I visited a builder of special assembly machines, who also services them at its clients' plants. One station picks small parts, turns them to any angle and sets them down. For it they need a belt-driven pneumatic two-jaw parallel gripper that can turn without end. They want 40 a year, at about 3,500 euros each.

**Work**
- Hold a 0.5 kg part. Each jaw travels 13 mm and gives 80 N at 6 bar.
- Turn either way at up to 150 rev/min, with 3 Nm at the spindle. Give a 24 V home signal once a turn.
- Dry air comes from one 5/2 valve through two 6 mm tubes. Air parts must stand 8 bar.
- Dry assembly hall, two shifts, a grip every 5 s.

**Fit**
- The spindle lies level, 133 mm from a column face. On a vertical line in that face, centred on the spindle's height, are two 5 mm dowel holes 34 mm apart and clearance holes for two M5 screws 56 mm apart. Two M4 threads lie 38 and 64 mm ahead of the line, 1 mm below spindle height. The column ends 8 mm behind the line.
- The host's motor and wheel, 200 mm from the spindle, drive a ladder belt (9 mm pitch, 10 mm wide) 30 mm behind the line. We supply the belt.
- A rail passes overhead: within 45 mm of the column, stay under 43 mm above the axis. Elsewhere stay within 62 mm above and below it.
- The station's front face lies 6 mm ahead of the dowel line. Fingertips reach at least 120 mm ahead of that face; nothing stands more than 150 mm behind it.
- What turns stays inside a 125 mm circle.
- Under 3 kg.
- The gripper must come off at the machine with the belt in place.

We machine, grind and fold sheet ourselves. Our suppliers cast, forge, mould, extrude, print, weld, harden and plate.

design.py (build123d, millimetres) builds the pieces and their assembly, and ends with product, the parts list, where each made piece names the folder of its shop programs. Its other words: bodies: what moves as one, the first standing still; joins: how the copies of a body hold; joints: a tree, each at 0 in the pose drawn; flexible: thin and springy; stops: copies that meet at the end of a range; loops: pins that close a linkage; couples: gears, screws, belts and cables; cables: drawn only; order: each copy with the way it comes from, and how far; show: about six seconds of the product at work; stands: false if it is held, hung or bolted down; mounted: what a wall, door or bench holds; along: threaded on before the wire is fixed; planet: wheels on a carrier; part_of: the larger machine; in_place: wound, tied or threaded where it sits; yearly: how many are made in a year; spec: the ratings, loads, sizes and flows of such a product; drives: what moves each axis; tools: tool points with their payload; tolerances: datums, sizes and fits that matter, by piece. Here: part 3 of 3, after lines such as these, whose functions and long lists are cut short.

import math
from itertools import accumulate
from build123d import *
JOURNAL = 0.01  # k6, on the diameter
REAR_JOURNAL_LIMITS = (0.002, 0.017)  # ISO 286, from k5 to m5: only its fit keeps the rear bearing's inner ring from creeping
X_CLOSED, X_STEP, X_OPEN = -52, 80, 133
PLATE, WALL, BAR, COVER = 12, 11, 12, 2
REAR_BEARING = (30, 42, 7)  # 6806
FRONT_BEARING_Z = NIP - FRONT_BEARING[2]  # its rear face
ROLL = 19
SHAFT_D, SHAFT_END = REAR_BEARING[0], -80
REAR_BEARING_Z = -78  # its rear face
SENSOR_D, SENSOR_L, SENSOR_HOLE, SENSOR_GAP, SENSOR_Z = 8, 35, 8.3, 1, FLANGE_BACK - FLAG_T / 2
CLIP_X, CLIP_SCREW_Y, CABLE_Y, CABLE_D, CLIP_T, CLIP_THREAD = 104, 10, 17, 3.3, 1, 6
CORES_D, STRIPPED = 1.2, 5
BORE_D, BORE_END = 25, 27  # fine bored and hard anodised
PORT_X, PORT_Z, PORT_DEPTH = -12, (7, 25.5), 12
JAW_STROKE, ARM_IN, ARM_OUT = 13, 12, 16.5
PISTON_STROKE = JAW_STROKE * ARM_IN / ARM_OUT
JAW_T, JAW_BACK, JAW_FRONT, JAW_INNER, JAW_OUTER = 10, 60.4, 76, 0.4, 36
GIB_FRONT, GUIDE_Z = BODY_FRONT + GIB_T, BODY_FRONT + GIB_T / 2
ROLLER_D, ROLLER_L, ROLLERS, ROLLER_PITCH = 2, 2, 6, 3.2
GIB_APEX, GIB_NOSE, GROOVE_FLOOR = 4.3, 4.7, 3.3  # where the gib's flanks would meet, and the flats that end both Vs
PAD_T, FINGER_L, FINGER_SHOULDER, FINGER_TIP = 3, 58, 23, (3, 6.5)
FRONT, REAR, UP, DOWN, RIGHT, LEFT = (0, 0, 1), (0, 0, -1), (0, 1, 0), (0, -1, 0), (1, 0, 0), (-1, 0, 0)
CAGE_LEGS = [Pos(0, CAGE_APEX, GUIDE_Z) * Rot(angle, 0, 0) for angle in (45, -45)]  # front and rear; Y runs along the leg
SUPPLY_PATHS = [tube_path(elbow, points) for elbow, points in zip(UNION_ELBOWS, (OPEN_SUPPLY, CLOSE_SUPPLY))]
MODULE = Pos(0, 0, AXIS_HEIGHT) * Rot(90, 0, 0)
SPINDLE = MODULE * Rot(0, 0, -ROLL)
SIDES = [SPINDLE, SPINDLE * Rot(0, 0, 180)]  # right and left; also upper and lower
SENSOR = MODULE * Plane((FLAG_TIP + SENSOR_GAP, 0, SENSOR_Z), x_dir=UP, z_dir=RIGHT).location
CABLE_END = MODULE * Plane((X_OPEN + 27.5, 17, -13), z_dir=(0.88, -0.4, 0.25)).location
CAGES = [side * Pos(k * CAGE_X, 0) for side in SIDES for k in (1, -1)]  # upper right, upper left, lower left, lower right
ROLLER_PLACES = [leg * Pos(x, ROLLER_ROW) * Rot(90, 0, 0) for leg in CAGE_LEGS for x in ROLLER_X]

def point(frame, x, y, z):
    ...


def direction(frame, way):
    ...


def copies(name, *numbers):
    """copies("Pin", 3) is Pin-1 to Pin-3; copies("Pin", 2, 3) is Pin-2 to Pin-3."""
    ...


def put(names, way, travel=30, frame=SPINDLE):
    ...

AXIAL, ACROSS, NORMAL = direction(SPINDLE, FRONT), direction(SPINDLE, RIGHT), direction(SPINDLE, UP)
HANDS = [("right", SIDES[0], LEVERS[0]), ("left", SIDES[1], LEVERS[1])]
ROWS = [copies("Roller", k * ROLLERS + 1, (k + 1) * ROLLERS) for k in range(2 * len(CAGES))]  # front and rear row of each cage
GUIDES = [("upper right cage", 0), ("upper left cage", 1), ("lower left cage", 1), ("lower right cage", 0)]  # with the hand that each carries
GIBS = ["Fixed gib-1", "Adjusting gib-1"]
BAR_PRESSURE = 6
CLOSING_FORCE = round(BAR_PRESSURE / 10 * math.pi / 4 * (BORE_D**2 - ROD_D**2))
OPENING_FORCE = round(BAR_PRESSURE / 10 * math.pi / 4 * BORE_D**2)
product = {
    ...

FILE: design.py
    "joins": [
        *[[pin, "Front plate-1", "press"] for pin in copies("Locating pin", 2) + copies("Dowel", 5, 6)],
        *[[pin, "End wall-1", "press"] for pin in copies("Dowel", 4)],
        ["Dowel-7", "Spindle-1", "press"], ["Small dowel-1", "Spindle-1", "press"], ["Small dowel-2", "Hub-1", "press"], ["Torque pin-1", "Union body-1", "press"],
        *[[piece, "Gripper body-1", "press"] for piece in ["Rod bush-1", *copies("Pivot bush", 4), *copies("Gib dowel", 2)]],
        *[[f"Pivot pin-{n}", f"Lever-{n}", "press"] for n in (1, 2)],
        *[[f"Finger dowel-{n}", f"Jaw-{(n + 1) // 2}", "press"] for n in (1, 2, 3, 4)],
        *[[f"Pad-{n}", f"Finger-{n}", "glue"] for n in (1, 2)],
        *[[plug, "Spindle-1", "press"] for plug in copies("Passage plug", 2)],  # slipped in, then spread by its ball
        # Medium thread locker on what is set without preload, or turns out of sight
        ["Piston screw-1", "Piston rod-1", "glue"], ["Key set screw-1", "Sprocket-1", "glue"], ["Shaft set screw-1", "Sprocket-1", "glue"], ["Target stud-1", "Jaw-1", "glue"],
        *[[name, "Gripper body-1", "glue"] for name in copies("Preload screw", 4) + copies("Gripper screw", 2)],
        *[[name, "Spindle-1", "glue"] for name in copies("Flag screw", 2) + copies("Rotor screw", 4)],
        ["Circlip-1", "Union rotor-1", "snap"], ["Wear band-1", "Piston-1", "snap"],
        # The tubes are pushed in and held by the fittings' collets, which release them; the markers are shrunk on
        ["Opening loop-1", "Elbow body-1", "press"], ["Opening loop-1", "Flow control body-1", "press"],
        ["Closing loop-1", "Elbow body-2", "press"], ["Closing loop-1", "Flow control body-2", "press"],
        ["Opening tube-1", "Long elbow body-1", "press"], ["Closing tube-1", "Long elbow body-2", "press"],
        ["Opening marker-1", "Opening tube-1", "press"], ["Closing marker-1", "Closing tube-1", "press"],
    ],
    "joints": [
        {"name": "roll", "type": "hinge", "on": "housing", "moves": "spindle", "at": point(MODULE, 0, 0, FRONT_BEARING_Z / 2), "axis": AXIAL},
        {"name": "grip", "type": "slide", "on": "spindle", "moves": "piston", "at": point(SPINDLE, 0, 0, BORE_END), "axis": AXIAL, "range": [0, round(PISTON_STROKE, 2)]},
        *[{"name": f"{hand} lever", "type": "hinge", "on": "spindle", "moves": f"{hand} lever", "at": point(lever, 0, 0, 0), "axis": direction(side, UP)} for hand, side, lever in HANDS],
        *[{"name": f"{hand} jaw", "type": "slide", "on": "spindle", "moves": f"{hand} jaw", "at": point(side, JAW_OUTER / 2, 0, GUIDE_Z), "axis": direction(side, RIGHT),
           "range": [0, JAW_STROKE]} for hand, side, _ in HANDS],
        *[{"name": name, "type": "slide", "on": "spindle", "moves": name, "at": point(cage, 0, GIB_APEX, GUIDE_Z), "axis": direction(SIDES[hand], RIGHT),
           "range": [0, JAW_STROKE / 2]} for (name, hand), cage in zip(GUIDES, CAGES)],
        *[{"name": f"{name} roller", "type": "hinge", "on": name, "moves": f"{name} roller", "at": point(cage * ROLLER_PLACES[0], 0, 0, 0),
           "axis": direction(cage * ROLLER_PLACES[0], FRONT)} for (name, _), cage in zip(GUIDES, CAGES)],
    ],
    # A roller rolls on the jaw and on the gib, so its cage travels half as far as the jaw
    "couples": [{"follows": joint, "drive": f"{HANDS[hand][0]} jaw", "ratio": ratio, "between": [ROWS[2 * k][0], race], "friction": True, "planet": True}
                for k, (name, hand) in enumerate(GUIDES)
                for joint, ratio, race in ((name, 0.5, GIBS[k // 2]), (f"{name} roller", (-1) ** (k + 1) * math.degrees(1 / ROLLER_D), f"Jaw-{hand + 1}"))],
    "loops": [
        *[{"between": ["piston", f"{hand} lever"], "type": "slot", "at": point(lever, -ARM_IN, 0, 0), "axis": NORMAL, "along": ACROSS} for hand, _, lever in HANDS],
        *[{"between": [f"{hand} jaw", f"{hand} lever"], "type": "slot", "at": point(lever, 0, ARM_OUT, 0), "axis": NORMAL, "along": AXIAL} for hand, _, lever in HANDS],
    ],
    "stops": [{"joint": "grip", "at": 0, "between": ["Pad-1", "Pad-2"]}, {"joint": "grip", "at": round(PISTON_STROKE, 2), "between": ["Piston-1", "Gripper body-1"]}],
    # The roll has no drive here: the host's motor and sprocket pull the belt, with 104 N for 3 Nm.
    # The cylinder's rated force is that of closing at 6 bar, its peak that of opening.
    "drives": [{"joint": "grip", "by": ["Gripper body-1", "Piston-1"], "rated": CLOSING_FORCE, "peak": OPENING_FORCE, "speed": 50, "brake": False}],
    "tools": [{"on": "Finger-1", "at": point(SPINDLE, 0, 0, JAW_FRONT + FINGER_L - 15), "payload_kg": 0.5}],
    # Supply: 24 V DC, 15 mA from the host to the home sensor, whose signal goes to a host input by the same three-core cable.
    # Air: 6 bar from the host's 5/2 valve through the two tubes. Motor, driver, valve and stop button are the host's.
    "cables": [{"d": CABLE_D, "finish": "#dcdcc4 plastic", "through": [
        ["housing", point(SENSOR, 0, 0, SENSOR_L), [1, 0, 0]],
        ["housing", point(MODULE, CLIP_X - 4, CABLE_Y, -PLATE - CABLE_D / 2 - CLIP_T - 0.2), [1, 0, 0]],
        ["housing", point(MODULE, CLIP_X + 4, CABLE_Y, -PLATE - CABLE_D / 2 - CLIP_T - 0.2), [1, 0, 0]],
        ["housing", point(MODULE, X_OPEN + 4, 22, -17), [1, 0, 0]],
        ["housing", point(CABLE_END, 0, 0, 0), direction(CABLE_END, FRONT)]]},
        {"d": CORES_D, "finish": "tin", "through": [["housing", point(CABLE_END, 0, 0, z), direction(CABLE_END, FRONT)] for z in (0, STRIPPED)]}],  # its stripped end
    "order": [
        {"group": "gripper", "steps": [
            {"put": ["Gripper body-1"]},
            put("Rod seal-1", REAR, 40), put("Rod bush-1", REAR, 40),
            put(copies("Pivot bush", 2), UP), put(copies("Pivot bush", 3, 4), DOWN),
            put("Piston rod-1", FRONT, 60),
            {"group": "piston", "steps": [{"put": ["Piston-1"]}, put("Piston seal-1", FRONT), put("Wear band-1", REAR), put("Rod end seal-1", FRONT)]},
            put("@piston", REAR), put("Piston screw-1", REAR),
            {"group": "cylinder cap", "steps": [{"put": ["Cylinder cap-1"]}, put("Cap seal-1", FRONT)]},
            put("@cylinder cap", REAR),
            *[{"put": [f"Lever-{n}"], "path": [direction(side, (4.4, 0, 0)), direction(side, (0, 0, 35))]} for n, side in enumerate(SIDES, 1)],
            put("Pivot pin-1", DOWN), put("Pivot pin-2", UP),
            put(copies("Jaw", 2), FRONT),
            put("Fixed gib-1", UP), put(copies("Gib dowel", 2), FRONT), put(copies("Gib screw", 4), FRONT), put("Adjusting gib-1", DOWN),
            # The rollers stick in the greased cages, which slide in from the ends; the preload screws take up the play before the lower gib is screwed tight
            *[step for k, ((name, hand), cage) in enumerate(zip(GUIDES, CAGES)) for step in (
                {"group": name, "steps": [{"put": [f"Roller cage-{k + 1}"]}, put(ROWS[2 * k], FRONT, 10, cage * CAGE_LEGS[0]), put(ROWS[2 * k + 1], REAR, 10, cage * CAGE_LEGS[1])]},
                put(f"@{name}", RIGHT, 35, SIDES[hand]))],
            put(copies("Preload screw", 4), DOWN), put(copies("Gib screw", 5, 10), FRONT),
            put("Upper stop-1", UP), put("Lower stop-1", DOWN), put(copies("Stop screw", 2), FRONT),
            put(["End washer-1", "End washer-4"], RIGHT), put(["End screw-1", "End screw-4"], RIGHT),
            put(["End washer-2", "End washer-3"], LEFT), put(["End screw-2", "End screw-3"], LEFT),
            put("Target stud-1", UP), put("Target nut-1", UP), put("Target nut-2", UP),
            {"group": "hub", "steps": [  # the elbows are tightened on the bare hub, where a spanner reaches them
                {"put": ["Hub-1"]}, put("Small dowel-2", FRONT), put(copies("Port seal", 2), FRONT), put("Elbow base-1", FRONT), put("Elbow base-2", FRONT)]},
            put("@hub", REAR), put(copies("Gripper screw", 2), REAR)]},
        {"group": "shaft", "steps": [
            {"put": ["Spindle-1"]}, put(copies("Passage plug", 2), UP), put("Dowel-7", FRONT), put("Small dowel-1", REAR),
            put(copies("Hub seal", 2), FRONT), put(copies("Passage seal", 2), REAR), put("Flag-1", REAR, 70), put(copies("Flag screw", 2), REAR, 70),
            put("Key-1", UP), put("Sprocket-1", REAR, 60), put("Key set screw-1", UP), put("Shaft set screw-1", LEFT)]},
        {"group": "union", "steps": [
            {"put": ["Union body-1"]}, put("Union O-ring-2", FRONT), put("Union O-ring-1", FRONT), put("Union O-ring-3", REAR),
            {"put": copies("Union seal", 3), "in_place": "opened"},  # each is folded to a kidney, opened in its groove and sized with a mandrel
            put("Torque pin-1", FRONT)]},
        {"group": "end wall", "steps": [{"put": ["End wall-1"]}, put(copies("Dowel", 2), FRONT), put(copies("Dowel", 3, 4), REAR)]},
        {"put": ["Front plate-1"]},
        put(copies("Locating pin", 2), RIGHT, frame=MODULE), put(copies("Dowel", 5, 6), FRONT),
        put(["Front bearing outer-1", "Front bearing inner-1"], FRONT), put("Retaining ring-1", FRONT), put(copies("Ring screw", 4), FRONT),
        put("@shaft", REAR), put("@gripper", FRONT),
        put(copies("Hub screw", 4), FRONT, 90),  # undone, these four free the gripper and leave the bearing on the spindle
        put(copies("Elbow body", 2), UP),  # the outlets came with their bases, swivelled up off the upper screws; they are turned down now
        put("Sensor bracket-1", REAR, 80), put(copies("Sensor screw", 2), REAR, 80),

        {"group": "sensor", "steps": [{"put": ["Home sensor-1"]}, put("Sensor nut-2", LEFT, frame=MODULE)]},
        put("Sensor nut-1", REAR, 80), put("@sensor", RIGHT, 100, MODULE),
        put("Cable clip-1", REAR, 80), put("Clip screw-1", REAR, 80),
        put("Spacer-1", REAR, 40),
        put("@end wall", REAR, 80), put(copies("Cross bar", 2), REAR, 80), put(copies("Tie screw", 4), FRONT),
        put("Rear plate-1", REAR), put(copies("Tie screw", 5, 8), REAR),
        put(["Rear bearing outer-1", "Rear bearing inner-1"], REAR), put("Union rotor-1", REAR), put(copies("Rotor screw", 4), REAR, 60),
        put("Wave spring-1", REAR, 60), put("Rear cap-1", REAR, 60), put(copies("Cap screw", 4), REAR, 60),
        put(["Union front bearing outer-1", "Union front bearing inner-1"], REAR, 50), put("@union", REAR, 50),
        put(["Union bearing outer-1", "Union bearing inner-1"], REAR), put("Circlip-1", REAR),
        put(copies("Port seal", 3, 4), DOWN), put("Port seal-5", DOWN, frame=MODULE), put("Port seal-6", UP, frame=MODULE),
        put(["Flow control stem-2", "Flow control body-2"], DOWN),
        {"put": ["Flow control stem-1", "Flow control body-1"], "path": [direction(SPINDLE, (0, -5, 0)), direction(SPINDLE, (0, -20, 4))]},
        put(["Long elbow base-1", "Long elbow body-1"], DOWN, frame=MODULE), put(["Long elbow base-2", "Long elbow body-2"], UP, frame=MODULE),
        *[{"put": [tube], "in_place": "threaded"} for tube in ("Opening loop-1", "Closing loop-1", "Opening tube-1", "Closing tube-1")],  # bent and pushed in
        {"put": ["Opening marker-1"], "along": "Opening tube-1"}, {"put": ["Closing marker-1"], "along": "Closing tube-1"},
        put(copies("Finger dowel", 4), FRONT),
        *[step for n in (1, 2) for step in (
            {"group": f"finger {n}", "steps": [{"put": [f"Finger-{n}"]}, put(f"Pad-{n}", LEFT, frame=SIDES[n - 1])]}, put(f"@finger {n}", FRONT, 70))],
        put(copies("Finger screw", 4), FRONT, 70),
        put("End cover-1", RIGHT, frame=MODULE), put(copies("Cover screw", 11, 13), RIGHT, frame=MODULE),
        {"put": ["Belt-1", "Belt splice-1"], "in_place": "threaded"},  # open, through the end cover and round the sprocket, then closed by its splice
        put("Step cover-1", UP, frame=MODULE), put("Top cover-1", UP, frame=MODULE), put(copies("Cover screw", 6), UP, frame=MODULE),
        put("Bottom cover-1", DOWN, frame=MODULE), put(copies("Cover screw", 7, 10), DOWN, frame=MODULE),
        put("Bracket-1", FRONT), put(copies("Bracket screw", 2), FRONT),
    ],
    "show": [
        {"move": {"grip": round(PISTON_STROKE, 2), "roll": ROLL}, "seconds": 1},
        {"move": {"grip": 0}, "seconds": 0.7},
        {"move": {"roll": ROLL + 360}, "seconds": 2.2},
        {"move": {"grip": round(PISTON_STROKE, 2)}, "seconds": 0.7},
        {"move": {"roll": 360}, "seconds": 0.7},
        {"move": {"grip": 0}, "seconds": 0.7},
    ],
    "tolerances": {"Spindle": {"features": [{"at": [0, (SHAFT_D + JOURNAL) / 2, REAR_BEARING_Z + REAR_BEARING[2] / 2],
                                             "size": [round(limit - JOURNAL, 3) for limit in REAR_JOURNAL_LIMITS], "ra": 0.8}]}},
    "spec": {
        "grams": 2500,
        "volts": 24,
        # At 6 bar each jaw gets 96 N: about 80 N after seals and levers, and 75 N at the tool point at any opening
        "work": [{"drive": "grip", "by": "fluid", "out": "right jaw", "travel": JAW_STROKE, "newtons": 80, "rated": CLOSING_FORCE}],
        "loads": [{"in": "Gripper body-1", "bar": 8}, {"in": "Union body-1", "bar": 8}, {"joint": "roll", "newton_metres": 3},
                  {"on": "Finger-1", "newtons": 96, "way": ACROSS, "at": point(SPINDLE, PAD_T, 0, JAW_FRONT + FINGER_L - 15)}],
        "flows": [{"of": "air", "bar": BAR_PRESSURE, "in": point(MODULE, *(path @ 0.98)), "out": point(SPINDLE, PORT_X + 1.5, 0, z), "bore": 1.5}
                  for path, z in zip(SUPPLY_PATHS, PORT_Z)],
    },
}
